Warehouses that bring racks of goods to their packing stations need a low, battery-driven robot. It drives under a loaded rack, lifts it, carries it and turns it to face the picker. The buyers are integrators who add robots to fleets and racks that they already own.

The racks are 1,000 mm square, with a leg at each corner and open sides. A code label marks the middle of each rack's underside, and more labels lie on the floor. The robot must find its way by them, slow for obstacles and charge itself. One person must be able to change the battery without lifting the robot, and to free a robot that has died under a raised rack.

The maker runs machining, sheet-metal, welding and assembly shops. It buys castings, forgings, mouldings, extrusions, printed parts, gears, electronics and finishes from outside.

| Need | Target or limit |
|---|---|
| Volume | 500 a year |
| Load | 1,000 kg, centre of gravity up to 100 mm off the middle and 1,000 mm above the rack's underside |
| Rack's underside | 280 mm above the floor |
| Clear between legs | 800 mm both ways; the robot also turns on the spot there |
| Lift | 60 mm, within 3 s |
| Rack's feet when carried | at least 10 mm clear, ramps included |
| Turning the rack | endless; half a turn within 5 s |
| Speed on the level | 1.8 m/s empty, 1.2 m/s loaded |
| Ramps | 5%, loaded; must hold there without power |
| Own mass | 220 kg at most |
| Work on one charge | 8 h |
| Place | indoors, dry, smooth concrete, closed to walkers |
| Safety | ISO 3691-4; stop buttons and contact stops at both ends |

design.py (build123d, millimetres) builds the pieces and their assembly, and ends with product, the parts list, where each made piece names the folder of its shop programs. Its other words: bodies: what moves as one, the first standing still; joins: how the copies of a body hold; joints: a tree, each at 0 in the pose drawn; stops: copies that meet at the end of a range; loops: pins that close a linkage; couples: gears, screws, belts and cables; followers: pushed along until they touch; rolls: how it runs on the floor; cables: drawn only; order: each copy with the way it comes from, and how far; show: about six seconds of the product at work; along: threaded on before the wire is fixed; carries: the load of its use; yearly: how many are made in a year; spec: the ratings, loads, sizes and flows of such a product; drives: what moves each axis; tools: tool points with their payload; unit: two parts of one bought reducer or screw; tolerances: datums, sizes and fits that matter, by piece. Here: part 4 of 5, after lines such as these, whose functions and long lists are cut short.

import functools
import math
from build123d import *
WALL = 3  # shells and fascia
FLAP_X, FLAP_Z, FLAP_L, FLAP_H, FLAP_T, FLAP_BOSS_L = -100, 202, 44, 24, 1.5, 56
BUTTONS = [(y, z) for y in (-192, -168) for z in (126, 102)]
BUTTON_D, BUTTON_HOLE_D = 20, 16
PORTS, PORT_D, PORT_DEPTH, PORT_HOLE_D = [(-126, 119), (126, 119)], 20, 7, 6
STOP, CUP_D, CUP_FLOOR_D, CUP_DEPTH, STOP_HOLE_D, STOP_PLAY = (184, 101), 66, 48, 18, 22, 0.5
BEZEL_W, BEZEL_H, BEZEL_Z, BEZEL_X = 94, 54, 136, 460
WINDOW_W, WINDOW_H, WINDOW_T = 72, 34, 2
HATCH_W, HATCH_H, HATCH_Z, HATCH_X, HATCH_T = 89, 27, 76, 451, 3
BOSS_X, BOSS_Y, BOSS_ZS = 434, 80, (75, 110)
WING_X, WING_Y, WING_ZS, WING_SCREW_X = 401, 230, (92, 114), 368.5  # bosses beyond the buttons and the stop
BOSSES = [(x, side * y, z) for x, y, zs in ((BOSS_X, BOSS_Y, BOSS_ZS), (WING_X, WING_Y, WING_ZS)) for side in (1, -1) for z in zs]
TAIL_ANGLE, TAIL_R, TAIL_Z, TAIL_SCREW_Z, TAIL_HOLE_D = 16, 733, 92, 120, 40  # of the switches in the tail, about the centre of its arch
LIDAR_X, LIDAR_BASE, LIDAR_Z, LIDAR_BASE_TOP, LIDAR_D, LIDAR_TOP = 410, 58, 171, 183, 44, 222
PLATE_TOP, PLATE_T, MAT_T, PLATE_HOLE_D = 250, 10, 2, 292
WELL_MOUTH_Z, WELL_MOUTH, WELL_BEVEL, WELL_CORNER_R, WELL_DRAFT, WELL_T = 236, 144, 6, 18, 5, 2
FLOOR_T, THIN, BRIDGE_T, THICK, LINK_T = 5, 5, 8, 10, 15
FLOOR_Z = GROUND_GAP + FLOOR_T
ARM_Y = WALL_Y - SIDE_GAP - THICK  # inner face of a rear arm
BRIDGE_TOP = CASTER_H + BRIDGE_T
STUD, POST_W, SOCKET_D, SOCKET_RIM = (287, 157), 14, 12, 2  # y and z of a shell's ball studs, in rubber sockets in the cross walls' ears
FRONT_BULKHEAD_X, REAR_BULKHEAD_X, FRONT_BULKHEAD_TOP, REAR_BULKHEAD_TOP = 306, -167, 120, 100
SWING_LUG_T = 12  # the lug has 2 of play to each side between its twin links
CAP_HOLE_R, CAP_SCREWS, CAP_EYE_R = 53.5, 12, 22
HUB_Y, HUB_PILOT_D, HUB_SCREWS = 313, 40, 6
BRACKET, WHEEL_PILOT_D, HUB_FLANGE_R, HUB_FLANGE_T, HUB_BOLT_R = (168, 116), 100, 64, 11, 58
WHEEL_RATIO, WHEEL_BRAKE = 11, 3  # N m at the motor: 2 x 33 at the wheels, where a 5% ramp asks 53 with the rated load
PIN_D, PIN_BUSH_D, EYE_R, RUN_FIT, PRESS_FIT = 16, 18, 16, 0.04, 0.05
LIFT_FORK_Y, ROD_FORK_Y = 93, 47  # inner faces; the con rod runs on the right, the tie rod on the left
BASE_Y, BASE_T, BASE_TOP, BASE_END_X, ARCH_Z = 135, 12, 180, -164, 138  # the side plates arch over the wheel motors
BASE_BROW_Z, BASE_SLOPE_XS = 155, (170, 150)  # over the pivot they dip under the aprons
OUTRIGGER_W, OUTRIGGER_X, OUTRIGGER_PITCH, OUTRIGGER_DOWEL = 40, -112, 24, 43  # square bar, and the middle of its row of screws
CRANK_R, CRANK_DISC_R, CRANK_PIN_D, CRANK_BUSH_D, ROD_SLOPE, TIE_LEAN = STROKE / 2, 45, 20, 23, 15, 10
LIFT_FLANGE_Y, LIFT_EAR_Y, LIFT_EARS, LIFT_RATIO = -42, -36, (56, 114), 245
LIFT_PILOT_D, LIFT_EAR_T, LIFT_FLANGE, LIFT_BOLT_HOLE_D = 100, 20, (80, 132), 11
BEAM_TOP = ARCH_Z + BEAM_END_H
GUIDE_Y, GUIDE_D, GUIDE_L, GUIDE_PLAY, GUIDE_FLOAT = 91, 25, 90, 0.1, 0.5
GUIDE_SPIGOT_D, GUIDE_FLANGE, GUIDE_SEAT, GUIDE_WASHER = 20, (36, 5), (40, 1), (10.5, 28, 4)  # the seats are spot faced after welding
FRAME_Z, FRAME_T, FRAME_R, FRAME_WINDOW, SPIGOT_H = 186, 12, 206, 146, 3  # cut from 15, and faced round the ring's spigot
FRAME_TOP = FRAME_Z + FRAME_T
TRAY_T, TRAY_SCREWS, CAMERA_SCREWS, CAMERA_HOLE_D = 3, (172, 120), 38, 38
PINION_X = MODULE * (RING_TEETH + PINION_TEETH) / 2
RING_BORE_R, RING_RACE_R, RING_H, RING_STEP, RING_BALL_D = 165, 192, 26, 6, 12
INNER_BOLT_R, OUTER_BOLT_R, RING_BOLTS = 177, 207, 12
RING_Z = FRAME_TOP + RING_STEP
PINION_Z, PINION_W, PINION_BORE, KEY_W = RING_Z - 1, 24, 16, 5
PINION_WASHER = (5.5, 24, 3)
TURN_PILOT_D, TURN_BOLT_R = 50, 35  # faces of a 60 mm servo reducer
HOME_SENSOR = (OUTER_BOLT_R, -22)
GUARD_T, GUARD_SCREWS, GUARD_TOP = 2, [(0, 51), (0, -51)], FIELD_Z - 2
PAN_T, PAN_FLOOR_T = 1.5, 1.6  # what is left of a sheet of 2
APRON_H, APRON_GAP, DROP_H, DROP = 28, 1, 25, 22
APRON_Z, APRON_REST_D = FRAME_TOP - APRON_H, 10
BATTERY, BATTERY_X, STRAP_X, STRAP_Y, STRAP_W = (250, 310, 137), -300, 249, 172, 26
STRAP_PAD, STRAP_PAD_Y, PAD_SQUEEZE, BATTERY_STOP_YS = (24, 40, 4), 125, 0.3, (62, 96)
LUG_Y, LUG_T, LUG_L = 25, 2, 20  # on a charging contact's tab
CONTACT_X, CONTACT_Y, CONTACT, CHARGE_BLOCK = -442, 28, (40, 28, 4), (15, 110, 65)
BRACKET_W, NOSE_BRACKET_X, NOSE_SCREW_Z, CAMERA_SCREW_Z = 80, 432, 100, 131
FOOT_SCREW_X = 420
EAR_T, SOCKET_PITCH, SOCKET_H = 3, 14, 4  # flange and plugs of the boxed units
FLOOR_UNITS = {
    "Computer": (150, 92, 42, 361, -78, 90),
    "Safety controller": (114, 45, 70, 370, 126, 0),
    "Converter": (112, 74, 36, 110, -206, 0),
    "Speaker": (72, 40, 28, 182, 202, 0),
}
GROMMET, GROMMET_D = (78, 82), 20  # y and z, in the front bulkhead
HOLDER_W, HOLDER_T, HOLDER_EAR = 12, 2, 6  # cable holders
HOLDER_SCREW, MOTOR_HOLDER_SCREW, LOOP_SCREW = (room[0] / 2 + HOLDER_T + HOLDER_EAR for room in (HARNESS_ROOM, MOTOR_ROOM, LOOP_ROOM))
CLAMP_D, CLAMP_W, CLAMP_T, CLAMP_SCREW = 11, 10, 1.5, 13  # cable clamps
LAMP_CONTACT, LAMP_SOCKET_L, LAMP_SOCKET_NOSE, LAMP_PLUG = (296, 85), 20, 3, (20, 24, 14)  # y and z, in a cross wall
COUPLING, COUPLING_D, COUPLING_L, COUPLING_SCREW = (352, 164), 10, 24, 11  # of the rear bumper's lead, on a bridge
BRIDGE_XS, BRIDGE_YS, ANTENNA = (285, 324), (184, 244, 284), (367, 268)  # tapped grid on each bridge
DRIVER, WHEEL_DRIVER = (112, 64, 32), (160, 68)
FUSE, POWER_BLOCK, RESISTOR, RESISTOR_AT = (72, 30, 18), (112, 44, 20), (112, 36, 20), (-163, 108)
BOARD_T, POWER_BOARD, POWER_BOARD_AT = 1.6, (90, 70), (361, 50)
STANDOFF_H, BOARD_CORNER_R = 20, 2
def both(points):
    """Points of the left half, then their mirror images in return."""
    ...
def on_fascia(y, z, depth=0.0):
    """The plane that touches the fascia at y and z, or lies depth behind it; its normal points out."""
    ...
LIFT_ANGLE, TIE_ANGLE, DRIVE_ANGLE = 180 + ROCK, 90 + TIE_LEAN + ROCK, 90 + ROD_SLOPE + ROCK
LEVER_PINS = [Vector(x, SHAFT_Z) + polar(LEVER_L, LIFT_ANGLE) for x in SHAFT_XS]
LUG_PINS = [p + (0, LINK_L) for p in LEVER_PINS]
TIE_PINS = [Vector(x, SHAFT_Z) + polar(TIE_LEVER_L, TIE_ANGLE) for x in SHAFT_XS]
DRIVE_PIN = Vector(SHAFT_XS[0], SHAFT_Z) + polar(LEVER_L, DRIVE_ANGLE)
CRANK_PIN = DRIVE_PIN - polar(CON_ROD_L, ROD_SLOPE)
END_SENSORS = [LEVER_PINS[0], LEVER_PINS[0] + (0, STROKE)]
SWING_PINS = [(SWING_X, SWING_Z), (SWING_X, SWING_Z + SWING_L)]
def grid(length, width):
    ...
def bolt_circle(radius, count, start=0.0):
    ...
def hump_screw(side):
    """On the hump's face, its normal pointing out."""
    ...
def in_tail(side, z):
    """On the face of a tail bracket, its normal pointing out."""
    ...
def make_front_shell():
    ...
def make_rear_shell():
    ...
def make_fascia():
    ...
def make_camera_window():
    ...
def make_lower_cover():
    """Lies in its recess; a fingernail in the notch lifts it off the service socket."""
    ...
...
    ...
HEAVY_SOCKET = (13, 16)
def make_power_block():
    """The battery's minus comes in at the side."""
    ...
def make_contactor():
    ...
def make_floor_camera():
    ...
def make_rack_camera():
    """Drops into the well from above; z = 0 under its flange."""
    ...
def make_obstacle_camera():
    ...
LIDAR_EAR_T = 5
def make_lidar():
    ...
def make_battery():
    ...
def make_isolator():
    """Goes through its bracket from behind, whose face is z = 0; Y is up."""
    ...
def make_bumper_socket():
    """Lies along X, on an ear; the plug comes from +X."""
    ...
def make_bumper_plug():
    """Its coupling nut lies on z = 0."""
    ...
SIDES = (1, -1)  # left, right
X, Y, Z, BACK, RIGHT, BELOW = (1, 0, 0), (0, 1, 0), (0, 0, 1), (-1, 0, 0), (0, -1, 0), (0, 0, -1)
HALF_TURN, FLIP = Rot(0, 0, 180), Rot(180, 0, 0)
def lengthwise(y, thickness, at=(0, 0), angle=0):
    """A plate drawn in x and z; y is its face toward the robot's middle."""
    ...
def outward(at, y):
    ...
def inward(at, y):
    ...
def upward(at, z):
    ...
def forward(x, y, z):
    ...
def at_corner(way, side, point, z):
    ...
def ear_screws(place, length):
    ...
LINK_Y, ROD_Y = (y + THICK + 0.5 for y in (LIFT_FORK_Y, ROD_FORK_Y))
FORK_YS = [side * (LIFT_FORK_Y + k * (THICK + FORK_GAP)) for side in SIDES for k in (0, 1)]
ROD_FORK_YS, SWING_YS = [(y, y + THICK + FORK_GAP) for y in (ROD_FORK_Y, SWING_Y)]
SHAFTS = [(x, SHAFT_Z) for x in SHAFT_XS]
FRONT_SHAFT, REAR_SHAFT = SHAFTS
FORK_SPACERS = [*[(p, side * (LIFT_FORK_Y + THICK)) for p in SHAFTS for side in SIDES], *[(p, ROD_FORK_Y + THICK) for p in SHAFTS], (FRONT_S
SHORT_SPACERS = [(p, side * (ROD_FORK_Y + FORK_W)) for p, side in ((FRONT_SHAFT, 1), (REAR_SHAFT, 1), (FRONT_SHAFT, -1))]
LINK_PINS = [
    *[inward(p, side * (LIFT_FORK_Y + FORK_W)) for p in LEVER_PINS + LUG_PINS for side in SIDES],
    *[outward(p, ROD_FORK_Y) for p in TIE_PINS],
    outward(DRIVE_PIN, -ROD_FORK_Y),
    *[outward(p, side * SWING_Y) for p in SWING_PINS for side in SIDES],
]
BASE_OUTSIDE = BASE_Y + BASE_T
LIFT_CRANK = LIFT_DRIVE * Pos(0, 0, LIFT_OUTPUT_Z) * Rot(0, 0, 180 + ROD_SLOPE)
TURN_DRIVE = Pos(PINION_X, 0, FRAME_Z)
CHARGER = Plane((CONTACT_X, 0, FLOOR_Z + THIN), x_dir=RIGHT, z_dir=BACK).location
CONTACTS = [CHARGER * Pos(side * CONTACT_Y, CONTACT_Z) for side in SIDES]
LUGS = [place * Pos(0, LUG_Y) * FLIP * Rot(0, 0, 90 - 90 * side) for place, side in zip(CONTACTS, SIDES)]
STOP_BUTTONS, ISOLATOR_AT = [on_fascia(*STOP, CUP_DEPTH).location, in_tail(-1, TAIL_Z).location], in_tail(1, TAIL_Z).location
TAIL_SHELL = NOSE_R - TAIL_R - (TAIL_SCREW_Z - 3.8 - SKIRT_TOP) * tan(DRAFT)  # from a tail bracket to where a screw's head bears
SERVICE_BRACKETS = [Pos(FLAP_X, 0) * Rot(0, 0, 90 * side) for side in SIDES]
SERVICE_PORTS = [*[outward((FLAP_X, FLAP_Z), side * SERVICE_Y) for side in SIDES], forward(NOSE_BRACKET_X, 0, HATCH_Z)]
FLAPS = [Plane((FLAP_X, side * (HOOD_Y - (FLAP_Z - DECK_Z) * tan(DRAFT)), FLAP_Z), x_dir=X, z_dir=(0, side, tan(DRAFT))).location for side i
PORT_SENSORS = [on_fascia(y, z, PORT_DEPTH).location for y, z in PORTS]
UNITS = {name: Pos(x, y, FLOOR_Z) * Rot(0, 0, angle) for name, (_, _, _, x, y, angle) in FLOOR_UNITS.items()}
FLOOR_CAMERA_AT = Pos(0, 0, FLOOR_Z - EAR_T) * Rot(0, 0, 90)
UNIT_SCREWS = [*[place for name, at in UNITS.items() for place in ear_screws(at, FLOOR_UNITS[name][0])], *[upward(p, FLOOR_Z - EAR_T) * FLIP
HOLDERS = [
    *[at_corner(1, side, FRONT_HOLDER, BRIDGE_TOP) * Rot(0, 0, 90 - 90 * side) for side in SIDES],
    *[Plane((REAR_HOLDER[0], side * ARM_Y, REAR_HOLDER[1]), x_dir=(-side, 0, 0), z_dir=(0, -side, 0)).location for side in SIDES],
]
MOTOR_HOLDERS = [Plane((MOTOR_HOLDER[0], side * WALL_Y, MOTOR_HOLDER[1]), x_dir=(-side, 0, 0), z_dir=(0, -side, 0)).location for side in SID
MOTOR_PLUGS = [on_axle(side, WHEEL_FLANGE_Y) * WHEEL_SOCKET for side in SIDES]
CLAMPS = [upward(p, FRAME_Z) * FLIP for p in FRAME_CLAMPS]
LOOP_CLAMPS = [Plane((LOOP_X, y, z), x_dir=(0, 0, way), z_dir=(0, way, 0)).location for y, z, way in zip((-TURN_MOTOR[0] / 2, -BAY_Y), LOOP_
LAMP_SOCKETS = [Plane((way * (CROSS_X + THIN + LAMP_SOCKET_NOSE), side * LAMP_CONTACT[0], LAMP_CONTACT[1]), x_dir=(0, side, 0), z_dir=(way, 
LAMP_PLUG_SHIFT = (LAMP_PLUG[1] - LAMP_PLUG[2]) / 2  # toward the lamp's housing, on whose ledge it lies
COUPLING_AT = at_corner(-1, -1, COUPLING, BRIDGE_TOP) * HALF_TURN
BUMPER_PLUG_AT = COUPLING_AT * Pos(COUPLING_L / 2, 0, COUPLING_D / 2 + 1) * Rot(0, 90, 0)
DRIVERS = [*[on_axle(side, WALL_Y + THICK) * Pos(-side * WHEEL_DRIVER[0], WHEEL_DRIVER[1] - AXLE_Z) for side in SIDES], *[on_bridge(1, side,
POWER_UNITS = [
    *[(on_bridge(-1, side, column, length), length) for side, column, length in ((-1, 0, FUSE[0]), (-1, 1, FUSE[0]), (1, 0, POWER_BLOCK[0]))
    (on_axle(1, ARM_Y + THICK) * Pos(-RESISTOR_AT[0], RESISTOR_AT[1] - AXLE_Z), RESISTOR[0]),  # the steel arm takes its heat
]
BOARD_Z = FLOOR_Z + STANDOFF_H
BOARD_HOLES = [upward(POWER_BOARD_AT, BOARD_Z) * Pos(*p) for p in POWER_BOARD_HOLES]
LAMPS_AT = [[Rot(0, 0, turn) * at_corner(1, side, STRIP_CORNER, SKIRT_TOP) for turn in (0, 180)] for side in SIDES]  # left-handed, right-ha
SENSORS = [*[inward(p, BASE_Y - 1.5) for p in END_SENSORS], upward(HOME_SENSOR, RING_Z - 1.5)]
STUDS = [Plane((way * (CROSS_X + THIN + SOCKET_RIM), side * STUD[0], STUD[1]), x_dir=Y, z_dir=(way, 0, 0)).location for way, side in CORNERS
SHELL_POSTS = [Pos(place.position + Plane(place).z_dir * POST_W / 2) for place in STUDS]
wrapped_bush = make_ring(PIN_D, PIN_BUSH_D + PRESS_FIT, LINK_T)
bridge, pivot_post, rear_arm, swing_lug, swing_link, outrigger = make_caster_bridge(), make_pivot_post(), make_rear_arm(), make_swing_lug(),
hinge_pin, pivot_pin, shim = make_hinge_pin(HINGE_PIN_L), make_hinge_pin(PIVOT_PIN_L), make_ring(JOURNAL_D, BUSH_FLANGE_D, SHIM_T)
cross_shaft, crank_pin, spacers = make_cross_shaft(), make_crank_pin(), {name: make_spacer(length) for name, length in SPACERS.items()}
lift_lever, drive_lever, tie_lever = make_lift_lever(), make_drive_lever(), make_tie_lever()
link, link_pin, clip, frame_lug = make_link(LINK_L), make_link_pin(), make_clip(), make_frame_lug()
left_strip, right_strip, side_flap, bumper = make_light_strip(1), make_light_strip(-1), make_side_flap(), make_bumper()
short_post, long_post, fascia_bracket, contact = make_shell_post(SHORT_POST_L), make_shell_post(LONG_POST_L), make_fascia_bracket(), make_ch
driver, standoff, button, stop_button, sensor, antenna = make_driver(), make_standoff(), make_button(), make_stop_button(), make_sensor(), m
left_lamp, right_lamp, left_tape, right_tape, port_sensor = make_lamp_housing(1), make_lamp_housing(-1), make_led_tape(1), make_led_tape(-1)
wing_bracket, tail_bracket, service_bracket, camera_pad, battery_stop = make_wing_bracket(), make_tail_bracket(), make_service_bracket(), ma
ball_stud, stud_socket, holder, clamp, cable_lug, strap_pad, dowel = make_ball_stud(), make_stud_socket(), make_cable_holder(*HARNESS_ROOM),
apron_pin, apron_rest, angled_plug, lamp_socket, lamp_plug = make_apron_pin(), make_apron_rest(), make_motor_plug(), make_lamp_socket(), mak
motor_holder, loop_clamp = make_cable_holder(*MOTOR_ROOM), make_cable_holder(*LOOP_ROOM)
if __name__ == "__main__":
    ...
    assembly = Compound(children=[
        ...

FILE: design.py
        *[LIFT_CRANK * Pos(*p) * crank_pin for p in CRANK_PINS],  # Crank pin
        LIFT_CRANK * Pos(0, 0, CRANK_WEB_Z) * make_crank_web(),  # Crank web-1
        *[LIFT_CRANK * upward(p, CRANK_WEB_Z + LINK_T) * make_screw("ISO10642", 8, 60) for p in CRANK_PINS],  # Crank pin screw
        lengthwise(-ROD_Y, LINK_T, CRANK_PIN, ROD_SLOPE) * make_con_rod(),  # Con rod-1
        lengthwise(-ROD_Y, LINK_T, CRANK_PIN) * make_ring(CRANK_PIN_D, CRANK_BUSH_D + PRESS_FIT, LINK_T),  # Crank bush-1
        lengthwise(-ROD_Y, LINK_T, DRIVE_PIN) * wrapped_bush,  # Rod bush-1
        *[lengthwise(0, 0, p, LIFT_ANGLE) * cross_shaft for p in SHAFTS],  # Cross shaft
        *[lengthwise(y, THICK, p, LIFT_ANGLE) * lift_lever for p in SHAFTS for y in FORK_YS],  # Lift lever
        *[lengthwise(-y, THICK, FRONT_SHAFT, LIFT_ANGLE) * drive_lever for y in ROD_FORK_YS],  # Drive lever
        *[lengthwise(y, THICK, p, LIFT_ANGLE) * tie_lever for p in SHAFTS for y in ROD_FORK_YS],  # Tie lever
        *[outward(p, y) * spacers["Fork spacer"] for p, y in FORK_SPACERS],  # Fork spacer
        *[outward(p, y) * spacers["Short spacer"] for p, y in SHORT_SPACERS],  # Short spacer
        inward(FRONT_SHAFT, ROD_FORK_Y) * spacers["Front spacer"],  # Front spacer-1
        inward(REAR_SHAFT, ROD_FORK_Y) * spacers["Rear spacer"],  # Rear spacer-1
        *[outward(p, side * SHOULDER_Y) * make_ring(*SHAFT_WASHER) for p in SHAFTS for side in SIDES],  # Shaft washer
        *[outward(p, side * (SHOULDER_Y + SHAFT_WASHER[2])) * shim for p in SHAFTS for side in SIDES],  # Shaft shim
        lengthwise(ROD_Y, LINK_T, TIE_PINS[1]) * make_tie_rod(),  # Tie rod-1
        *[lengthwise(ROD_Y, LINK_T, p) * wrapped_bush for p in TIE_PINS],  # Tie bush
        *[lengthwise(side * LINK_Y, LINK_T, p, 90) * link for p in LEVER_PINS for side in SIDES],  # Lift link
        *[lengthwise(side * LINK_Y, LINK_T, p) * wrapped_bush for p in LEVER_PINS + LUG_PINS for side in SIDES],  # Link bush
        *[lengthwise(side * y, THICK, SWING_PINS[0], 90) * swing_link for side in SIDES for y in SWING_YS],  # Swing link
        *[outward(SWING_PINS[0], side * SWING_LUG_Y) * make_ring(PIN_D, PIN_BUSH_D + PRESS_FIT, SWING_LUG_T) for side in SIDES],  # Lug bush
        *[inward(SWING_PINS[1], side * (BASE_OUTSIDE + OUTRIGGER_W)) * wrapped_bush for side in SIDES],  # Swing bush
        *[place * link_pin for place in LINK_PINS],  # Link pin
        *[place * Pos(0, 0, PIN_GROOVE_Z + 0.025) * clip for place in LINK_PINS],  # Pin clip
        Pos(0, 0, FRAME_Z) * make_lift_frame(),  # Lift frame-1
        *[lengthwise(y, THICK, p) * frame_lug for p in LUG_PINS for y in FORK_YS],  # Frame lug
        upward(GUIDES[0], GUIDE_Z) * make_guide_post(),  # Guide post-1
        upward(GUIDES[1], GUIDE_Z) * make_floating_post(),  # Floating post-1
        *[upward(p, BEAM_TOP) * make_ring(0.96 * GUIDE_D, 34, GUIDE_Z - GUIDE_FLANGE[1] - BEAM_TOP) for p in GUIDES],  # Lift buffer
        *[upward(p, FRAME_TOP + SPIGOT_H) * make_ring(*GUIDE_WASHER) for p in GUIDES],  # Guide washer
        *[upward(p, FRAME_TOP + SPIGOT_H + GUIDE_WASHER[2]) * make_screw("ISO4762", 10, 25) for p in GUIDES],  # Guide screw

        Pos(0, 0, FRAME_TOP) * make_gear_pan(),  # Gear pan-1
        Pos(0, 0, FRAME_TOP) * FLIP * make_lift_apron(),  # Lift apron-1
        Pos(0, 0, APRON_Z + DROP_H) * FLIP * make_drop_apron(),  # Drop apron-1
        *[upward(p, FRAME_TOP - PAN_FLOOR_T - APRON_PIN_L) * apron_pin for p in APRON_PINS],  # Apron pin
        *[upward(p, FRAME_TOP + PAN_FLOOR_T) * make_screw("ISO7380", 4, 10) for p in APRON_PINS],  # Apron screw
        *[upward(p, BASE_BROW_Z) * apron_rest for p in both(APRON_RESTS)],  # Apron rest
        *[upward(p, FRAME_TOP + PAN_FLOOR_T) * make_screw("ISO7380", 4, 10) for p in PAN_SCREWS],  # Pan screw
        Pos(0, 0, FRAME_TOP) * make_inner_ring(),  # Inner ring-1
        Pos(0, 0, RING_Z) * make_outer_ring(),  # Outer ring-1
        *[upward(p, FRAME_TOP + RING_H) * make_screw("ISO10642", 8, 35) for p in bolt_circle(INNER_BOLT_R, RING_BOLTS)],  # Ring screw
        TURN_DRIVE * HALF_TURN * make_turn_motor(),  # Turn motor-1
        TURN_DRIVE * make_rotor(*TURN_MOTOR, -25 - TURN_MOTOR[1]),  # Turn rotor-1
        TURN_DRIVE * make_turn_reducer(),  # Turn reducer-1
        TURN_DRIVE * make_turn_output(),  # Turn output-1
        *[upward(p, FRAME_TOP) * make_screw("ISO7380", 5, 20) for p in TURN_SCREWS],  # Turn screw
        Pos(PINION_X, 0, PINION_Z + PINION_W / 2) * make_key(),  # Key-1
        Pos(PINION_X, 0, PINION_Z) * make_pinion(),  # Pinion-1
        Pos(PINION_X, 0, PINION_Z + PINION_W) * make_pinion_washer(),  # Pinion washer-1
        Pos(PINION_X, 0, PINION_Z + PINION_W + PINION_WASHER[2]) * make_screw("ISO10642", 5, 12),  # Pinion screw-1
        Pos(PINION_X, 0, FRAME_TOP) * make_pinion_guard(),  # Pinion guard-1
        *[Pos(PINION_X + x, y, FRAME_TOP + EAR_T) * make_screw("ISO7380", 4, 10) for x, y in GUARD_SCREWS],  # Guard screw
        Pos(0, 0, PLATE_TOP - MAT_T) * make_lift_plate(),  # Lift plate-1
        *[upward(p, PLATE_TOP - MAT_T) * make_screw("ISO10642", 8, 30) for p in PLATE_SCREWS],  # Plate screw
        Pos(0, 0, PLATE_TOP - MAT_T) * make_mat(),  # Mat-1
        Pos(0, 0, FRAME_Z - TRAY_T) * make_camera_tray(),  # Camera tray-1
        *[upward(p, FRAME_Z - TRAY_T) * FLIP * make_screw("ISO7380", 5, 12) for p in grid(*TRAY_SCREWS)],  # Tray screw
        Pos(0, 0, FRAME_Z + WELL_T) * make_rack_camera(),  # Rack camera-1
        Location() * make_well(),  # Well-1
        *[upward(p, FRAME_Z + WELL_T + EAR_T) * make_screw("ISO7380", 3, 8) for p in grid(CAMERA_SCREWS, CAMERA_SCREWS)],  # Well screw

        Pos(BATTERY_X, 0, FLOOR_Z) * make_battery(),  # Battery-1
        Pos(-STRAP_X, 0, 0) * Rot(0, 0, 90) * make_battery_strap(),  # Battery strap-1
        *[Pos(-STRAP_X, side * STRAP_PAD_Y, STRAP_Z) * strap_pad for side in SIDES],  # Strap pad
        *[Pos(-STRAP_X, side * STRAP_Y, BRIDGE_TOP + BRACKET_SHEET) * make_screw("ISO4762", 6, 10) for side in SIDES],  # Strap screw
        CHARGER * make_charge_block(),  # Charge block-1
        *[upward(p, FLOOR_Z) * FLIP * make_screw("ISO10642", 5, 16) for p in CHARGE_SCREWS],  # Block screw
        *[place * contact for place in CONTACTS],  # Charge contact
        *[place * Pos(way * CONTACT_SCREW_X, 0, CONTACT[2]) * make_screw("ISO10642", 4, 16) for place in CONTACTS for way in (1, -1)],  # Contact screw
        *[place * cable_lug for place in LUGS],  # Cable lug
        *[place * Pos(0, 0, LUG_T) * make_screw("ISO7380", 4, 6) for place in LUGS],  # Lug screw
        POWER_UNITS[0][0] * make_contactor(),  # Contactor-1
        POWER_UNITS[1][0] * make_unit(*FUSE, HEAVY_SOCKET),  # Fuse-1
        POWER_UNITS[2][0] * make_power_block(),  # Power block-1
        POWER_UNITS[3][0] * make_unit(*RESISTOR),  # Braking resistor-1
        *[place * make_screw("ISO7380", 4, 10) for unit in POWER_UNITS for place in ear_screws(*unit)],  # Power screw
        *[place * driver for place in DRIVERS],  # Driver
        *[place * make_screw("ISO7380", 4, 10) for unit in DRIVERS for place in ear_screws(unit, DRIVER[0])],  # Driver screw
        UNITS["Computer"] * make_unit(*FLOOR_UNITS["Computer"][:3]),  # Computer-1
        UNITS["Safety controller"] * make_unit(*FLOOR_UNITS["Safety controller"][:3]),  # Safety controller-1
        UNITS["Converter"] * make_unit(*FLOOR_UNITS["Converter"][:3]),  # Converter-1
        UNITS["Speaker"] * make_unit(*FLOOR_UNITS["Speaker"][:3]),  # Speaker-1
        FLOOR_CAMERA_AT * make_floor_camera(),  # Floor camera-1
        *[place * make_screw("ISO7380", 4, 8) for place in UNIT_SCREWS],  # Unit screw
        upward(POWER_BOARD_AT, BOARD_Z) * make_power_board(),  # Power board-1
        *[place * Pos(0, 0, -STANDOFF_H) * standoff for place in BOARD_HOLES],  # Standoff
        *[place * Pos(0, 0, BOARD_T) * make_screw("ISO7380", 3, 6) for place in BOARD_HOLES],  # Board screw
        *[at_corner(1, side, ANTENNA, BRIDGE_TOP) * antenna for side in SIDES],  # Antenna
        *[place * holder for place in HOLDERS],  # Cable holder
        *[place * Pos(0, HOLDER_SCREW, HOLDER_T) * make_screw("ISO7380", 4, 8) for place in HOLDERS],  # Holder screw
        *[place * clamp for place in CLAMPS],  # Cable clamp
        *[place * Pos(0, CLAMP_SCREW, HOLDER_T) * make_screw("ISO7380", 4, 8) for place in CLAMPS],  # Clamp screw
        *[place * angled_plug for place in MOTOR_PLUGS],  # Motor plug
        *[place * screw * Pos(0, 0, MOTOR_PLUG[1]) * make_screw("ISO7380", 3, 16) for place in MOTOR_PLUGS for screw in PLUG_SCREWS],  # Plug screw
        *[place * motor_holder for place in MOTOR_HOLDERS],  # Motor cable holder
        *[place * Pos(0, MOTOR_HOLDER_SCREW, HOLDER_T) * make_screw("ISO7380", 4, 8) for place in MOTOR_HOLDERS],  # Motor holder screw

        *[place * loop_clamp for place in LOOP_CLAMPS],  # Loop clamp
        *[place * Pos(0, LOOP_SCREW, HOLDER_T) * make_screw("ISO7380", 4, 8) for place in LOOP_CLAMPS],  # Loop screw
        *[place * lamp_socket for place in LAMP_SOCKETS],  # Lamp socket
        *[place * Pos(0, 0, -LAMP_SOCKET_NOSE - THIN - 4) * Rot(0, 0, 90) * make_nut(8, 13, 4) for place in LAMP_SOCKETS],  # Lamp nut
        *[place * Pos(LAMP_PLUG_SHIFT, 0) * lamp_plug for place in LAMP_SOCKETS],  # Lamp plug
        COUPLING_AT * make_bumper_socket(),  # Bumper socket-1
        BUMPER_PLUG_AT * make_bumper_plug(),  # Bumper plug-1
        COUPLING_AT * Pos(0, COUPLING_SCREW, HOLDER_T) * make_screw("ISO7380", 4, 8),  # Coupling screw-1
        forward(FRONT_BULKHEAD_X, *GROMMET) * make_grommet(),  # Grommet-1
        *[place * sensor for place in SENSORS],  # Proximity sensor
        *[place * Pos(0, 0, -depth - 4) * make_nut(8, 13, 4) for place, depth in zip(SENSORS, (BASE_T + 1.5, BASE_T + 1.5, RING_Z - 1.5 - FRAME_Z))],  # Sensor nut
        Location() * make_nose_bracket(),  # Nose bracket-1
        *[forward(FRONT_BULKHEAD_X + THIN + BRACKET_SHEET, y, NOSE_SCREW_Z) * make_screw("ISO7380", 5, 8) for y in (25, -25)],  # Nose screw
        Pos(LIDAR_X, 0, LIDAR_Z) * make_lidar(),  # Lidar-1
        *[upward(p, LIDAR_Z + LIDAR_EAR_T) * make_screw("ISO7380", 4, 8) for p in LIDAR_SCREWS],  # Lidar screw
        forward(NOSE_BRACKET_X, 0, BEZEL_Z) * make_obstacle_camera(),  # Obstacle camera-1
        *[forward(NOSE_BRACKET_X - BRACKET_SHEET, y, CAMERA_SCREW_Z) * FLIP * make_screw("ISO7380", 3, 8) for y in (22, -22)],  # Camera screw
        *[place * service_bracket for place in SERVICE_BRACKETS],  # Service bracket
        *[outward((FLAP_X + way * SERVICE_SCREW_PITCH / 2, SERVICE_SCREW_Z), side * (ARM_Y + THICK + BRACKET_SHEET)) * make_screw("ISO7380", 4, 10) for side in SIDES for way in (1, -1)],  # Service screw
        SERVICE_PORTS[0] * button,  # Supply socket-1
        SERVICE_PORTS[1] * button,  # Release socket-1
        SERVICE_PORTS[2] * button,  # Network socket-1
        *[place * Pos(0, 0, -BRACKET_SHEET - 3) * make_nut(BUTTON_HOLE_D, 19, 3) for place in SERVICE_PORTS],  # Service nut
        *[tail_foot(side) * tail_bracket for side in SIDES],  # Tail bracket
        *[tail_foot(side) * upward(p, BRACKET_SHEET) * make_screw("ISO7380", 5, 8) for side in SIDES for p in TAIL_FOOT_SCREWS],  # Tail foot screw
        ISOLATOR_AT * make_isolator(),  # Isolator-1
        ISOLATOR_AT * make_nut(STOP_HOLE_D, 27, 4),  # Isolator nut-1

        *[Rot(0, 0, turn) * bumper for turn in (0, 180)],  # Bumper
        *[place * left_strip for place in LAMPS_AT[0]],  # Left light strip
        *[place * right_strip for place in LAMPS_AT[1]],  # Right light strip
        *[place * left_tape for place in LAMPS_AT[0]],  # Left LED tape
        *[place * right_tape for place in LAMPS_AT[1]],  # Right LED tape
        *[place * left_lamp for place in LAMPS_AT[0]],  # Left lamp housing
        *[place * right_lamp for place in LAMPS_AT[1]],  # Right lamp housing
        Location() * make_fascia(),  # Fascia-1
        *[Pos(0, side * BOSS_Y) * fascia_bracket for side in SIDES],  # Fascia bracket
        *[Pos(0, side * WING_Y) * wing_bracket for side in SIDES],  # Wing bracket
        *[forward(x - BRACKET_SHEET, y, z) * FLIP * make_screw("TAPPING", 4.2, 13) for x, y, z in BOSSES],  # Fascia screw
        *[Pos(WING_SCREW_X, side * WING_Y, BRIDGE_TOP + BRACKET_SHEET) * make_screw("ISO7380", 4, 10) for side in SIDES],  # Wing screw
        *[Pos(FOOT_SCREW_X, side * BOSS_Y, FLOOR_Z + BRACKET_SHEET) * make_screw("ISO7380", 5, 8) for side in SIDES],  # Foot screw
        forward(BEZEL_X - WALL - WINDOW_T, 0, BEZEL_Z) * make_camera_window(),  # Camera window-1
        forward(HATCH_X, 0, HATCH_Z) * make_lower_cover(),  # Lower cover-1
        *[place * port_sensor for place in PORT_SENSORS],  # Port sensor
        *[place * Pos(0, 0, -WALL - 3) * make_nut(PORT_HOLE_D, 8, 3) for place in PORT_SENSORS],  # Port nut
        on_fascia(*BUTTONS[0]).location * button,  # Power button-1
        *[on_fascia(y, z).location * button for y, z in BUTTONS[1:]],  # Button
        *[on_fascia(y, z, WALL + 3.08).location * make_nut(BUTTON_HOLE_D, 19, 3) for y, z in BUTTONS],  # Button nut
        *[place * stop_button for place in STOP_BUTTONS],  # Stop button
        *[place * Pos(0, 0, -WALL - 4) * make_nut(STOP_HOLE_D, 27, 4) for place in STOP_BUTTONS],  # Stop nut
        Location() * make_front_shell(),  # Front shell-1
        Location() * make_rear_shell(),  # Rear shell-1
        *[place * side_flap for place in FLAPS],  # Side flap
        *[place * short_post for place in SHELL_POSTS[:2]],  # Short post
        *[place * long_post for place in SHELL_POSTS[2:]],  # Long post
        *[place * FLIP * make_insert() for place in STUDS],  # Post insert
        *[place * ball_stud for place in STUDS],  # Ball stud
        *[place * Pos(0, 0, -SOCKET_RIM) * stud_socket for place in STUDS],  # Stud socket
        *[hump_screw(side).location * make_screw("ISO7380", 4, 10) for side in SIDES],  # Hump screw
        *[in_tail(side, TAIL_SCREW_Z).offset(TAIL_SHELL).location * make_screw("ISO7380", 4, 10) for side in SIDES],  # Shell screw
    ])


# ---------------------------------------------------------------- the product
PITCH = {3: 0.5, 4: 0.7, 5: 0.8, 6: 1.0, 8: 1.25, 10: 1.5}


def copies(name, *numbers):
    return [f"{name}-{n}" for n in numbers]


def run(name, last, first=1):
    return copies(name, *range(first, last + 1))


def nth(name, n, count):
    """The nth set of count copies."""
    return run(name, n * count, (n - 1) * count + 1)


def made(material, finish, *names, folder=None):
    return {name: {"folder": folder or name.lower().replace(" ", "_"), "material": material, "finish": finish} for name in names}


def bought(title, *names, **words):
    return {name: {"bought": title, **words} for name in names}


def unit(title, name, grams, finish="black paint", threads=(), material="aluminium 6061-T6"):
    return bought(title, name, grams=grams, finish=finish, material=material, **({"threads": list(threads)} if threads else {}))


def thread(d, places, start, end, male=False, pitch=None):
    pitch = pitch or PITCH[d]
    return [{"male": male, "d": d, "pitch": pitch, "from": [*tuple(p)[:2], start], "to": [*tuple(p)[:2], end]} for p in places]


def side_thread(d, places, depth):
    """Tapped holes that go in against the z of their places."""
    return [{"male": False, "d": d, "pitch": PITCH[d], "from": list(place.position), "to": list((place * Pos(0, 0, -depth)).position)} for place in places]


def joined(how, names, to):
    """Each of the names to one copy, or each to its own."""
    return [[name, other, how] for name, other in zip(names, [to] * len(names) if isinstance(to, str) else to)]


def xyz(at, y=0.0):
    x, z = tuple(at)[:2]
    return [x, y, z]


def hinge(name, on, moves, at, axis=Y, **words):
    return {"name": name, "type": "hinge", "on": on, "moves": moves, "at": list(at), "axis": list(axis), **words}


def loop(first, second, at):
    return {"between": [first, second], "at": at, "axis": list(Y)}


def put(names, way=None, travel=60):
    names = [names] if isinstance(names, str) else names
    return {"put": names, **({"from": [round(v, 5) for v in way], "travel": travel} if way else {})}


def put_along(names, *moves):
    return {"put": names, "path": [[round(v, 3) for v in move] for move in moves]}


def group(name, way, travel, *steps):
    return [{"group": name, "steps": list(steps)}, put("@" + name, way, travel)]


def normal(place):
    return tuple(Plane(place).z_dir)


S235, S355, ALU, CRMO, STEEL = "mild steel S235", "structural steel S355", "aluminium 6061-T6", "alloy steel 42CrMo4", "steel C45"
YELLOW, BLACK_PAINT, BLACK, ZINC, BLACKENED = "#d8a018 plastic", "#1c1c1c paint", "#202020 plastic", "zinc steel", "blackened steel"
WHEEL_UNIT = f"servo wheel drive 48 V 1.05 kW with stopping brake {WHEEL_BRAKE} N m, encoder and planetary reducer 11:1, sealed hub bearings"
LIFT_UNIT = "servo gearmotor 48 V 750 W with brake, absolute encoder and planetary reducer 245:1"
TURN_UNIT = "servo gearmotor 48 V 400 W with brake, encoder and planetary reducer 35:1"
NEEDLE_BEARING = "sealed needle roller bearing NA 4905, 25 x 42 x 18"
SLEWING_RING = "sealed four-point ball bearing slewing ring, bore 330, 150 outer teeth of module 3"
CASTER = "twin-wheel swivel castor 75 x 38 for guided vehicles, polyurethane on steel, 450 kg at 8 km/h"
BUMPER_COUPLING = "M8 plug and socket, 4 poles, 24 V, with screw ear"
LED_TAPE = "self-adhesive LED tape 24 V 2 W, 200 x 8"
ORIGIN = [(0, 0)]
SIDE_NAMES = ("left", "right")
CORNER_NAMES = [f"{end} {side}" for end in ("front", "rear") for side in SIDE_NAMES]

PIECES = {
    **made(S235, BLACK_PAINT, "Front floor", "Rear floor", "Skirt", "Bumper rail", "Rail tongue", "Tail plate", "Cross wall", "Bay wall", "Front bulkhead", "Rear bulkhead", "Camera pad", "Battery stop"),
    **made(S355, BLACK_PAINT, "Main wall", "Axle rib", "Gusset", "Caster bridge", "Pivot post", "Rear arm", "Swing lug"),
    **made(S355, ZINC, "Wheel bracket", "Base plate", "Drive plate", "Outrigger", "Con rod", "Tie rod", "Lift lever", "Drive lever", "Tie lever", "Swing link", "Buffer sleeve"),
    **made(S355, ZINC, "Lift link", folder="link"),
    **made(S235, ZINC, *SPACERS),
    **made(S355, BLACK_PAINT, "Lift frame", "Frame lug"),
    **made(CRMO, BLACKENED, "Hinge pin", "Pivot pin", "Crank pin", "Crank web", "Link pin", "Guide post", "Floating post", "Pinion"),
    **made(STEEL, BLACKENED, "Cross shaft"),
    **made(CRMO, ZINC, "Crank"),
    **made(ALU, "aluminium", "Cross beam", "Crank housing", "Wheel core", "Apron pin"),
    **made(ALU, BLACK_PAINT, "Wheel cap"),
    **made(ALU, "#34363a paint", "Lift plate"),
    **made(S355, ZINC, "Nose bracket", "Fascia bracket", "Wing bracket", "Tail bracket", "Service bracket", "Battery strap"),
    **made(S235, ZINC, "Camera tray"),
    **made("TPU", "#e08438 plastic", "Tyre"),  # polyurethane of 90 Shore A, moulded on the grooved and knurled rim
    **made("rubber", "#98999b plastic", "Mat"),
    **made("TPE", "#2a2a2c plastic", "Lower cover"),
    **made("ABS", YELLOW, "Front shell", "Rear shell"),
    **made("TPE", YELLOW, "Side flap"),
    **made("ABS", "#2a2a2c plastic", "Fascia", "Short post", "Long post", "Gear pan", "Lift apron", "Drop apron"),
    **made("ABS", "#505254 plastic", "Well"),
    **made("PA12", "#303030 plastic", "Pinion guard"),
    **made("ABS", "white plastic", "Left lamp housing", "Right lamp housing"),
    **made("acrylic", "#303236 plastic", "Camera window"),
    **made("acrylic", "#4fd86a plastic", "Left light strip", "Right light strip"),
    **made("acetal (POM)", BLACK, "Charge block"),
    **made("copper", "nickel", "Charge contact"),
    **made("FR4", "green plastic", "Power board"),
    **bought("PTFE-lined flanged bronze bush 25 x 28 x 11.5", "Hinge bush", "Pivot bush", "Shaft bush", material="phosphor bronze", finish="bronze"),
    **bought("PTFE-lined wrapped bronze bush 16 x 18 x 15", "Rod bush", "Tie bush", "Link bush", "Swing bush", material="phosphor bronze", finish="bronze"),
    **bought("PTFE-lined wrapped bronze bush 20 x 23 x 15", "Crank bush", material="phosphor bronze", finish="bronze"),
    **bought("PTFE-lined wrapped bronze bush 25 x 28 x 20", "Guide bush", material="phosphor bronze", finish="bronze"),
    **bought("PTFE-lined wrapped bronze bush 16 x 18 x 12", "Lug bush", material="phosphor bronze", finish="bronze"),
    **bought("shim ring DIN 988 25 x 35 x 1.2", "Hinge shim", "Pivot shim", "Shaft shim", material=STEEL, finish="steel"),
    **bought("rubber buffer sleeve 16 x 24 x 19", "Hinge buffer", material="rubber", finish="black rubber"),
    **bought("rubber buffer ring for a rod of 25, 34 x 4", "Lift buffer", material="rubber", finish="black rubber"),
    **bought("rubber bump stop 10 x 15 with stud M4 x 6", "Apron rest", material="rubber", finish="black rubber", threads=thread(4, ORIGIN, 0, -REST_STUD_L, True)),
    **bought("rubber socket for a ball stud of 8, hole 12", "Stud socket", material="rubber EPDM", finish="black rubber"),
    **bought("rubber cable grommet for a hole of 20", "Grommet", material="rubber EPDM", finish="black rubber"),
    **bought("self-adhesive foam pad 40 x 24 x 4", "Strap pad", material="foam", finish="black rubber"),
    **bought("latching cable holder 36 x 36", "Cable holder", material="PA6", finish=BLACK),
    **bought("latching cable holder 14 x 20", "Motor cable holder", material="PA6", finish=BLACK),
    **bought("lined flat cable clamp 28 x 7, M4", "Loop clamp", material="PA6", finish=BLACK),
    **bought("lined cable clamp for 7 to 11, M4", "Cable clamp", material="PA6", finish=BLACK),
    **bought("crimp ring terminal 6 mm2, M4", "Cable lug", material="copper", finish="tin"),
    **bought("ball stud DIN 71803, ball 8, M5", "Ball stud", material=STEEL, finish=ZINC, threads=thread(5, ORIGIN, 0, 10, True)),
    **bought("pull dowel pin ISO 8735 6 x 20", "Bracket dowel", "Base dowel", "Outrigger dowel", "Housing dowel", material=STEEL, finish="steel"),
    **bought("hardened dowel pin 6 h6 x 20", "Crank dowel", material=STEEL, finish="steel"),
    **bought("hardened clamping washer DIN 6340 10.5 x 28 x 4", "Guide washer", material=STEEL, finish=BLACKENED),
    **bought("ribbed lock washer 8.4 x 13 x 0.8", "Caster washer", material=STEEL, finish=BLACKENED),
    **bought("countersunk shaft end washer 5.5 x 24 x 3", "Pinion washer", material=S235, finish=ZINC),
    **bought("parallel key DIN 6885 5 x 5 x 22", "Key", material=STEEL, finish="steel"),
    **bought("ground thrust washer LS 2542, 25 x 42 x 3", "Shaft washer", material="bearing steel 100Cr6", finish="steel"),
    **bought("DIN6799 12", "Pin clip"),
    **bought("INSERT M5x8", "Post insert"),
    **bought("ISO4035 M8x1", "Sensor nut", "Lamp nut"),
    **bought("TAPPING 4.2x13", "Fascia screw"),
    # cap screws are of class 12.9, button and countersunk ones of 10.9; all that go into metal take medium thread locker
    **bought("ISO4762 M5x14", "Hinge screw"),
    **bought("ISO4762 M6x10", "Strap screw"),
    **bought("ISO4762 M8x14", "Caster screw"),
    **bought("ISO4762 M8x30", "Buffer screw"),
    **bought("ISO4762 M10x25", "Guide screw"),
    **bought("ISO4762 M10x130", "Housing screw"),
    **bought("ISO7380 M3x6", "Board screw"),
    **bought("ISO7380 M3x8", "Camera screw"),
    **bought("ISO7380 M3x8", "Well screw", finish=BLACKENED),
    **bought("ISO7380 M3x16", "Plug screw"),
    **bought("ISO7380 M4x6", "Lug screw"),
    **bought("ISO7380 M4x8", "Unit screw", "Holder screw", "Motor holder screw", "Clamp screw", "Loop screw", "Coupling screw"),
    **bought("ISO7380 M4x8", "Lidar screw", finish=BLACKENED),
    **bought("ISO7380 M4x10", "Power screw", "Driver screw", "Guard screw", "Pan screw", "Apron screw", "Wing screw", "Service screw"),
    **bought("ISO7380 M4x10", "Hump screw", "Shell screw", finish=BLACKENED),
    **bought("ISO7380 M5x8", "Nose screw", "Foot screw", "Tail foot screw"),
    **bought("ISO7380 M5x12", "Tray screw"),
    **bought("ISO7380 M5x20", "Turn screw"),
    **bought("ISO7380 M6x10", "Tail screw"),
    **bought("ISO7380 M8x25", "Base screw"),
    **bought("ISO10642 M3x10", "Cap screw", finish=BLACKENED),
    **bought("ISO10642 M4x16", "Contact screw"),
    **bought("ISO10642 M5x12", "Pinion screw"),
    **bought("ISO10642 M5x16", "Block screw"),
    **bought("ISO10642 M6x16", "Wheel screw"),
    **bought("ISO10642 M6x20", "Reducer screw"),
    **bought("ISO10642 M8x20", "Bracket screw"),
    **bought("ISO10642 M8x25", "Crank screw"),
    **bought("ISO10642 M8x30", "Plate screw"),
    **bought("ISO10642 M8x35", "Ring screw"),
    **bought("ISO10642 M8x60", "Crank pin screw"),
    **bought("ISO10642 M10x30", "Outrigger screw"),
    **unit(CASTER, "Caster plate", 900, ZINC, material=S235),
    **unit(CASTER, "Caster fork", 1000, ZINC, material=S235),
    **unit(CASTER, "Caster wheels", 1200, "#b04a20 plastic", material=S235),
    **unit(WHEEL_UNIT, "Wheel motor", 3100, threads=side_thread(3, [WHEEL_SOCKET * place for place in PLUG_SCREWS], PLUG_THREAD_L)),
    **unit(WHEEL_UNIT, "Wheel rotor", 1000, "steel", material=STEEL),
    **unit(WHEEL_UNIT, "Wheel reducer", 2400, "steel", thread(6, REDUCER_SCREWS, 0, HUB_FLANGE_T), STEEL),
    **unit(WHEEL_UNIT, "Wheel hub", 1500, BLACKENED, thread(6, WHEEL_SCREWS, HUB_Z, HUB_Z - 13), STEEL),
    **unit("angled motor plug 48 V 60 A with brake and encoder contacts", "Motor plug", 30, BLACK, material="PA6-GF30"),
    **unit(LIFT_UNIT, "Lift motor", 2700),
    **unit(LIFT_UNIT, "Lift rotor", 900, "steel", material=STEEL),
    **unit(LIFT_UNIT, "Lift reducer", 6000, "steel", thread(10, grid(*LIFT_EARS), 0, -LIFT_EAR_T), STEEL),
    **unit(LIFT_UNIT, "Lift output", 1300, "steel", thread(8, FLANGE_HOLES, LIFT_OUTPUT_Z, LIFT_OUTPUT_Z - 15), STEEL),
    **unit(TURN_UNIT, "Turn motor", 1400, threads=side_thread(4, [TURN_CLAMP_HOLE], LOOP_HOLE_DEPTH)),
    **unit(TURN_UNIT, "Turn rotor", 300, "steel", material=STEEL),
    **unit(TURN_UNIT, "Turn reducer", 1100, "steel", thread(5, bolt_circle(TURN_BOLT_R, 4, 45), 0, -10), STEEL),
    **unit(TURN_UNIT, "Turn output", 200, "steel", thread(5, ORIGIN, TURN_SHAFT_TOP, TURN_SHAFT_TOP - 12), STEEL),
    **unit(NEEDLE_BEARING, "Needle cage", 65, "steel", material="bearing steel 100Cr6"),
    **unit(NEEDLE_BEARING, "Needle race", 30, "steel", material="bearing steel 100Cr6"),
    **unit(SLEWING_RING, "Inner ring", 5900, BLACKENED, material=CRMO),
    **unit(SLEWING_RING, "Outer ring", 8600, BLACKENED, thread(8, PLATE_SCREWS, RING_H, RING_H - 16), CRMO),
    **unit("LiFePO4 battery pack 48 V 40 Ah, 80 A and 160 A peak, with handle, protection BMS, thermistor, CAN, switched charging port and fused auxiliary port", "Battery", 15000, "#28406a paint", material=S235),
    **unit("DC contactor 48 V 150 A with pre-charge, coil 24 V", "Contactor", 250, BLACK, material="PA6-GF30"),
    **unit("fuse holder with fuse 80 V 100 A", "Fuse", 70, BLACK, material="PA6-GF30"),
    **unit("power distribution terminal block 2 x 150 A with slow 80 V fuses of 40, 40, 30, 15, 15 and 10 A and two blocking diodes", "Power block", 150, "grey plastic", material="PA6-GF30"),
    **unit("braking resistor with chopper 63 V 200 W and thermal cut-out, aluminium case", "Braking resistor", 200, "aluminium"),
    **unit("servo driver 48 V 30 A, 60 A peak, with CAN, STO, safe speed signal and brake output", "Driver", 420),
    **unit("navigation computer 24 V 25 W with IMU, CAN and Wi-Fi", "Computer", 800),
    **unit("two-channel safety controller 24 V 4 W with speed monitor, monitored reset input and fail-safe network protocol", "Safety controller", 300, "yellow plastic", material="PC"),
    **unit("DC-DC converter 48 V to 24 V 240 W, potted, with two decoupled inputs and remote on/off", "Converter", 520, "aluminium"),
    **unit("voice speaker module 24 V 5 W, RS485", "Speaker", 90, BLACK, material="ABS"),
    **unit("floor code camera 24 V 4 W with ring light", "Floor camera", 220),
    **unit("rack code camera 24 V 4 W", "Rack camera", 120),
    **unit("depth camera 24 V 3 W", "Obstacle camera", 60, threads=thread(3, [(x, CAMERA_SCREW_Z - BEZEL_Z) for x in (22, -22)], 0, 7)),
    **unit("2D lidar scanner 24 V 3 W with Ethernet and switched field outputs", "Lidar", 180, BLACK, material="PC"),
    **unit("infrared distance sensor M6 x 0.75, 24 V", "Port sensor", 6, BLACK, thread(PORT_HOLE_D, ORIGIN, 0, -22, True, 0.75), "brass C360"),
    **unit("panel nut M6 x 0.75", "Port nut", 0.6, "chrome", thread(PORT_HOLE_D, ORIGIN, 0, 3, pitch=0.75), "brass C360"),
    **unit("battery isolator switch 48 V 150 A with key and auxiliary contact", "Isolator", 120, BLACK, thread(STOP_HOLE_D, ORIGIN, 8, -BRACKET_SHEET, True, 1.5), "PA6-GF30"),
    **unit("panel socket 16 mm, 48 V 10 A", "Supply socket", 20, "chrome", thread(BUTTON_HOLE_D, ORIGIN, 0, -14, True, 1), "brass C360"),
    **unit("panel socket 16 mm for Ethernet and a pendant", "Network socket", 20, "chrome", thread(BUTTON_HOLE_D, ORIGIN, 0, -14, True, 1), "brass C360"),
    **unit("dual-band Wi-Fi antenna with M4 stud", "Antenna", 15, BLACK, thread(4, ORIGIN, 0, -7, True), "ABS"),
    **unit("inductive proximity sensor M8 x 1, range 3 mm, 24 V", "Proximity sensor", 12, "chrome", thread(8, ORIGIN, 0, -30, True, 1), "brass C360"),
    **unit("push button switch 16 mm, 24 V", "Button", 20, "stainless steel", thread(BUTTON_HOLE_D, ORIGIN, 0, -14, True, 1), "stainless steel 304"),
    **unit("latching push button switch 16 mm", "Power button", 20, "stainless steel", thread(BUTTON_HOLE_D, ORIGIN, 0, -14, True, 1), "stainless steel 304"),
    **unit("panel socket 16 mm, 24 V, for the pendant's brake button", "Release socket", 20, "chrome", thread(BUTTON_HOLE_D, ORIGIN, 0, -14, True, 1), "brass C360"),
    **unit(LED_TAPE, "Left LED tape", 3, "white plastic", material="silicone"),
    **unit(LED_TAPE, "Right LED tape", 3, "white plastic", material="silicone"),
    **unit("coaxial spring-loaded socket M8 x 1, 2 poles, 24 V 2 A, 3 mm travel", "Lamp socket", 6, "chrome", thread(8, ORIGIN, -2, -LAMP_SOCKET_L, True, 1), "brass C360"),
    **unit("self-adhesive plug block with 2 ring contacts, 24 V 2 A", "Lamp plug", 6, BLACK, material="ABS"),
    **unit(BUMPER_COUPLING, "Bumper socket", 8, BLACK, material="PA6"),
    **unit(BUMPER_COUPLING, "Bumper plug", 6, BLACK, material="PA6"),
    **unit("panel nut M16 x 1", "Button nut", 3, "chrome", thread(BUTTON_HOLE_D, ORIGIN, 0, 3, pitch=1), "brass C360"),
    **unit("panel nut M16 x 1", "Service nut", 3, "chrome", thread(BUTTON_HOLE_D, ORIGIN, 0, 3, pitch=1), "brass C360"),
    **unit("emergency stop switch 22 mm, two break contacts, 24 V", "Stop button", 45, "#d01818 plastic", thread(STOP_HOLE_D, ORIGIN, 0, -14, True, 1.5), "PA6"),
    **unit("panel nut M22 x 1.5", "Stop nut", 3, BLACK, thread(STOP_HOLE_D, ORIGIN, 0, 4, pitch=1.5), "PA6"),
    **unit("panel nut M22 x 1.5", "Isolator nut", 3, BLACK, thread(STOP_HOLE_D, ORIGIN, 0, 4, pitch=1.5), "PA6"),
    **unit("rubber safety edge switch 24 V, 24 x 9", "Bumper", 210, "black rubber", material="rubber EPDM"),
    **unit("hexagon standoff M3 x 20, male and female", "Standoff", 4, "brass", thread(3, ORIGIN, 0, -FLOOR_T, True) + thread(3, ORIGIN, STANDOFF_H, STANDOFF_H - 7), "brass C360"),
}
PIECES["Base plate"]["threads"] = thread(8, END_SENSORS, 0, BASE_T, pitch=1)
PIECES["Cross wall"]["threads"] = thread(8, [LAMP_CONTACT], 0, THIN, pitch=1)
PIECES["Lift frame"]["threads"] = thread(8, [HOME_SENSOR], 0, FRAME_T, pitch=1)

FRONT_PLATES = [*run("Main wall", 2), "Axle rib-1", *run("Gusset", 2), *run("Cross wall", 2), *run("Bay wall", 2), "Front bulkhead-1", *run("Pivot post", 2), *run("Camera pad", 2), *run("Skirt", 2), "Bumper rail-1"]
REAR_PLATES = [*run("Rear arm", 2), "Rear bulkhead-1", *run("Cross wall", 4, 3), *run("Swing lug", 2), *run("Bay wall", 4, 3), *run("Skirt", 4, 3)]
# what is threaded on each cross shaft after its middle spacer: toward the left end, and toward the right
SHAFT_STACKS = [
    (
        ["Tie lever-1", "Fork spacer-5", "Tie lever-2", "Short spacer-1", "Lift lever-1", "Fork spacer-1", "Lift lever-2", "Shaft washer-1", "Shaft shim-1"],
        ["Drive lever-1", "Fork spacer-7", "Drive lever-2", "Short spacer-3", "Lift lever-3", "Fork spacer-2", "Lift lever-4", "Shaft washer-2", "Shaft shim-2"],
    ),
    (
        ["Tie lever-3", "Fork spacer-6", "Tie lever-4", "Short spacer-2", "Lift lever-5", "Fork spacer-3", "Lift lever-6", "Shaft washer-3", "Shaft shim-3"],
        ["Lift lever-7", "Fork spacer-4", "Lift lever-8", "Shaft washer-4", "Shaft shim-4"],
    ),
]
LAMP_HOUSINGS, STRIPS, TAPES = [[f"Left {name}-1", f"Right {name}-1", f"Right {name}-2", f"Left {name}-2"] for name in ("lamp housing", "light strip", "LED tape")]
POSTS, GUIDE_POSTS = run("Short post", 2) + run("Long post", 2), ["Guide post-1", "Floating post-1"]
BODIES = {
    "front chassis": ["Front floor-1"],
    "rear chassis": [
        "Rear floor-1", *REAR_PLATES, *run("Caster bridge", 4, 3), *run("Hinge bush", 2), *run("Lug bush", 2),
        *run("Caster plate", 4, 3), *run("Caster washer", 16, 9), *run("Caster screw", 16, 9), "Battery-1", "Battery strap-1", *run("Strap screw", 2), "Charge block-1", *run("Block screw", 2),
        *run("Charge contact", 2), *run("Contact screw", 4), "Contactor-1", "Fuse-1", "Power block-1", "Braking resistor-1", *run("Power screw", 8),
        *run("Strap pad", 2), *run("Cable lug", 2), *run("Lug screw", 2), *run("Cable holder", 4, 3), *run("Holder screw", 4, 3),
        "Tail plate-1", *run("Tail screw", 4), *run("Battery stop", 2), "Bumper rail-2", *run("Rail tongue", 2), "Bumper-2",
        *run("Tail bracket", 2), *run("Tail foot screw", 4), "Stop button-2", "Stop nut-2", "Isolator-1", "Isolator nut-1",
        *run("Service bracket", 2), *run("Service screw", 4), "Supply socket-1", "Release socket-1", *run("Service nut", 2),
        "Rear shell-1", *run("Shell screw", 2), *run("Side flap", 2), *run("Long post", 2), *run("Post insert", 4, 3), *run("Ball stud", 4, 3), *run("Stud socket", 4, 3),
        *LAMP_HOUSINGS[2:], *STRIPS[2:], *TAPES[2:], *run("Lamp plug", 4, 3), *run("Lamp socket", 4, 3), *run("Lamp nut", 4, 3),
        "Bumper socket-1", "Bumper plug-1", "Coupling screw-1",
    ],
    "lift base": [
        "Base plate-1", "Drive plate-1", "Cross beam-1", *run("Shaft bush", 4), *run("Pivot bush", 2), *run("Guide bush", 2), *run("Base screw", 8), *run("Base dowel", 4),
        *run("Outrigger", 2), *run("Outrigger screw", 6), *run("Outrigger dowel", 4), *run("Swing bush", 2),
        "Crank housing-1", "Needle cage-1", *run("Housing screw", 4), *run("Housing dowel", 2), "Lift motor-1", "Lift reducer-1", *run("Proximity sensor", 2), *run("Sensor nut", 2),
        *run("Apron rest", 4),
    ],
    "crank": ["Lift output-1", "Crank-1", "Crank dowel-1", *run("Crank screw", 4), *run("Crank pin", 2), *run("Crank pin screw", 2), "Crank web-1", "Needle race-1"],
    "lift rotor": ["Lift rotor-1"],
    "con rod": ["Con rod-1", "Crank bush-1", "Rod bush-1"],
    "front rocker": ["Cross shaft-1", "Front spacer-1", *sum(SHAFT_STACKS[0], []), *copies("Link pin", 1, 2, 9, 11), *copies("Pin clip", 1, 2, 9, 11)],
    "rear rocker": ["Cross shaft-2", "Rear spacer-1", *sum(SHAFT_STACKS[1], []), *copies("Link pin", 3, 4, 10), *copies("Pin clip", 3, 4, 10)],
    "tie rod": ["Tie rod-1", *run("Tie bush", 2)],
    **{f"{name} link": [f"Lift link-{n}", *copies("Link bush", n, n + 4)] for n, name in enumerate(CORNER_NAMES, 1)},
    **{f"{name} swing link": [*nth("Swing link", n, 2), *copies("Link pin", n + 11, n + 13), *copies("Pin clip", n + 11, n + 13)] for n, name in enumerate(SIDE_NAMES, 1)},
    "lift frame": [
        "Lift frame-1", *run("Frame lug", 8), *run("Link pin", 8, 5), *run("Pin clip", 8, 5), *GUIDE_POSTS, *run("Guide washer", 2), *run("Guide screw", 2),
        "Inner ring-1", *run("Ring screw", RING_BOLTS), "Turn motor-1", "Turn reducer-1", *run("Turn screw", 4), "Camera tray-1", *run("Tray screw", 4),
        "Rack camera-1", "Well-1", *run("Well screw", 4), "Proximity sensor-3", "Sensor nut-3", "Pinion guard-1", *run("Guard screw", 2), *run("Lift buffer", 2),
        "Gear pan-1", "Lift apron-1", *run("Pan screw", len(PAN_SCREWS)), *run("Apron pin", 4), *run("Apron screw", 4),
        *run("Cable clamp", 2), *run("Clamp screw", 2), "Loop clamp-1", "Loop screw-1",
    ],
    "drop apron": ["Drop apron-1"],
    "turntable": ["Outer ring-1", "Lift plate-1", "Mat-1", *run("Plate screw", RING_BOLTS)],
    "pinion": ["Turn output-1", "Key-1", "Pinion-1", "Pinion washer-1", "Pinion screw-1"],
    "turn rotor": ["Turn rotor-1"],
    **{f"{name} wheel": [f"Wheel hub-{n}", f"Wheel core-{n}", f"Tyre-{n}", f"Wheel cap-{n}", *nth("Wheel screw", n, HUB_SCREWS), *nth("Cap screw", n, CAP_SCREWS)] for n, name in enumerate(SIDE_NAMES, 1)},
    **{f"{name} rotor": [f"Wheel rotor-{n}"] for n, name in enumerate(SIDE_NAMES, 1)},
    **{f"{name} fork": [f"Caster fork-{n}"] for n, name in enumerate(CORNER_NAMES, 1)},
    **{f"{name} caster": [f"Caster wheels-{n}"] for n, name in enumerate(CORNER_NAMES, 1)},
}

JOINS = [
    *joined("weld", FRONT_PLATES, "Front floor-1"),
    *joined("weld", REAR_PLATES, "Rear floor-1"),
    *[join for name in ("Gusset", "Cross wall") for join in joined("weld", run(name, 2), run("Main wall", 2))],
    *joined("weld", run("Main wall", 2), "Axle rib-1"),
    *joined("weld", run("Cross wall", 4), run("Bay wall", 4)),
    *joined("weld", run("Caster bridge", 4), run("Cross wall", 4)),
    *joined("weld", run("Caster bridge", 4), run("Bay wall", 4)),
    *joined("weld", run("Pivot post", 2), run("Bay wall", 2)),
    *joined("weld", run("Bay wall", 2), "Front bulkhead-1"),
    *joined("weld", run("Rear arm", 2) + run("Swing lug", 2), run("Cross wall", 4, 3) * 2),
    *joined("weld", run("Rear arm", 2) + run("Swing lug", 2), "Rear bulkhead-1"),
    *joined("weld", ["Bumper rail-2", *run("Battery stop", 2)], "Tail plate-1"),
    *joined("weld", run("Rail tongue", 2), "Bumper rail-2"),
    *joined("weld", run("Frame lug", 8), "Lift frame-1"),
    *joined("press", run("Hinge bush", 2), run("Rear arm", 2)),
    *joined("press", run("Pivot bush", 2), ["Base plate-1", "Drive plate-1"]),
    *joined("press", run("Shaft bush", 4), ["Base plate-1"] * 2 + ["Drive plate-1"] * 2),
    *joined("press", run("Guide bush", 2), "Cross beam-1"),
    *joined("press", ["Crank bush-1", "Rod bush-1"], "Con rod-1"),
    *joined("press", run("Tie bush", 2), "Tie rod-1"),
    *joined("press", run("Link bush", 8), run("Lift link", 4) * 2),
    *joined("press", run("Lug bush", 2) + run("Swing bush", 2), run("Swing lug", 2) + run("Outrigger", 2)),
    *joined("press", ["Needle cage-1", "Needle race-1"], ["Crank housing-1", "Crank web-1"]),
    *joined("press", run("Post insert", 4), POSTS),  # knurled, and melted in
    *joined("press", run("Lift buffer", 2), GUIDE_POSTS),
    ["Crank dowel-1", "Crank-1", "press"],  # to a stop, with the loose crank on the anvil: no press force passes the reducer's bearings
    # the other dowels are m6 in H7 holes, and like the needle bearing they go in with retaining compound
    *joined("press", run("Bracket dowel", 4), copies("Main wall", 1, 1, 2, 2)),
    *joined("press", run("Base dowel", 4), "Cross beam-1"),
    *joined("press", run("Outrigger dowel", 4), copies("Outrigger", 1, 1, 2, 2)),
    *joined("press", run("Housing dowel", 2), "Crank housing-1"),
    ["Lower cover-1", "Fascia-1", "snap"],
    *joined("snap", run("Stud socket", 4), run("Cross wall", 4)),
    # At any height of the lift, each shell slides off its end of the robot once its two screws are out (and the lidar's, at the front).
    # Its lamps go with it: their plugs only butt on the sprung sockets in the cross walls.
    *joined("snap", run("Ball stud", 4), run("Stud socket", 4)),
    *joined("snap", run("Side flap", 2), "Rear shell-1"),
    ["Grommet-1", "Front bulkhead-1", "snap"],
    *joined("overmould", run("Tyre", 2), run("Wheel core", 2)),
    ["Camera window-1", "Fascia-1", "glue"],
    ["Lift apron-1", "Gear pan-1", "glue"],
    *[join for names in (POSTS, LAMP_HOUSINGS) for join in joined("glue", names, ["Front shell-1"] * 2 + ["Rear shell-1"] * 2)],
    *joined("glue", run("Bumper", 2), run("Bumper rail", 2)),
    *joined("glue", STRIPS, LAMP_HOUSINGS),
    *joined("glue", TAPES, LAMP_HOUSINGS),
    *joined("glue", run("Lamp plug", 4), LAMP_HOUSINGS),
    *joined("glue", run("Strap pad", 2), "Battery strap-1"),

    ["Mat-1", "Lift plate-1", "glue"],  # a self-adhesive wear part, which peels off the plate's screws
]
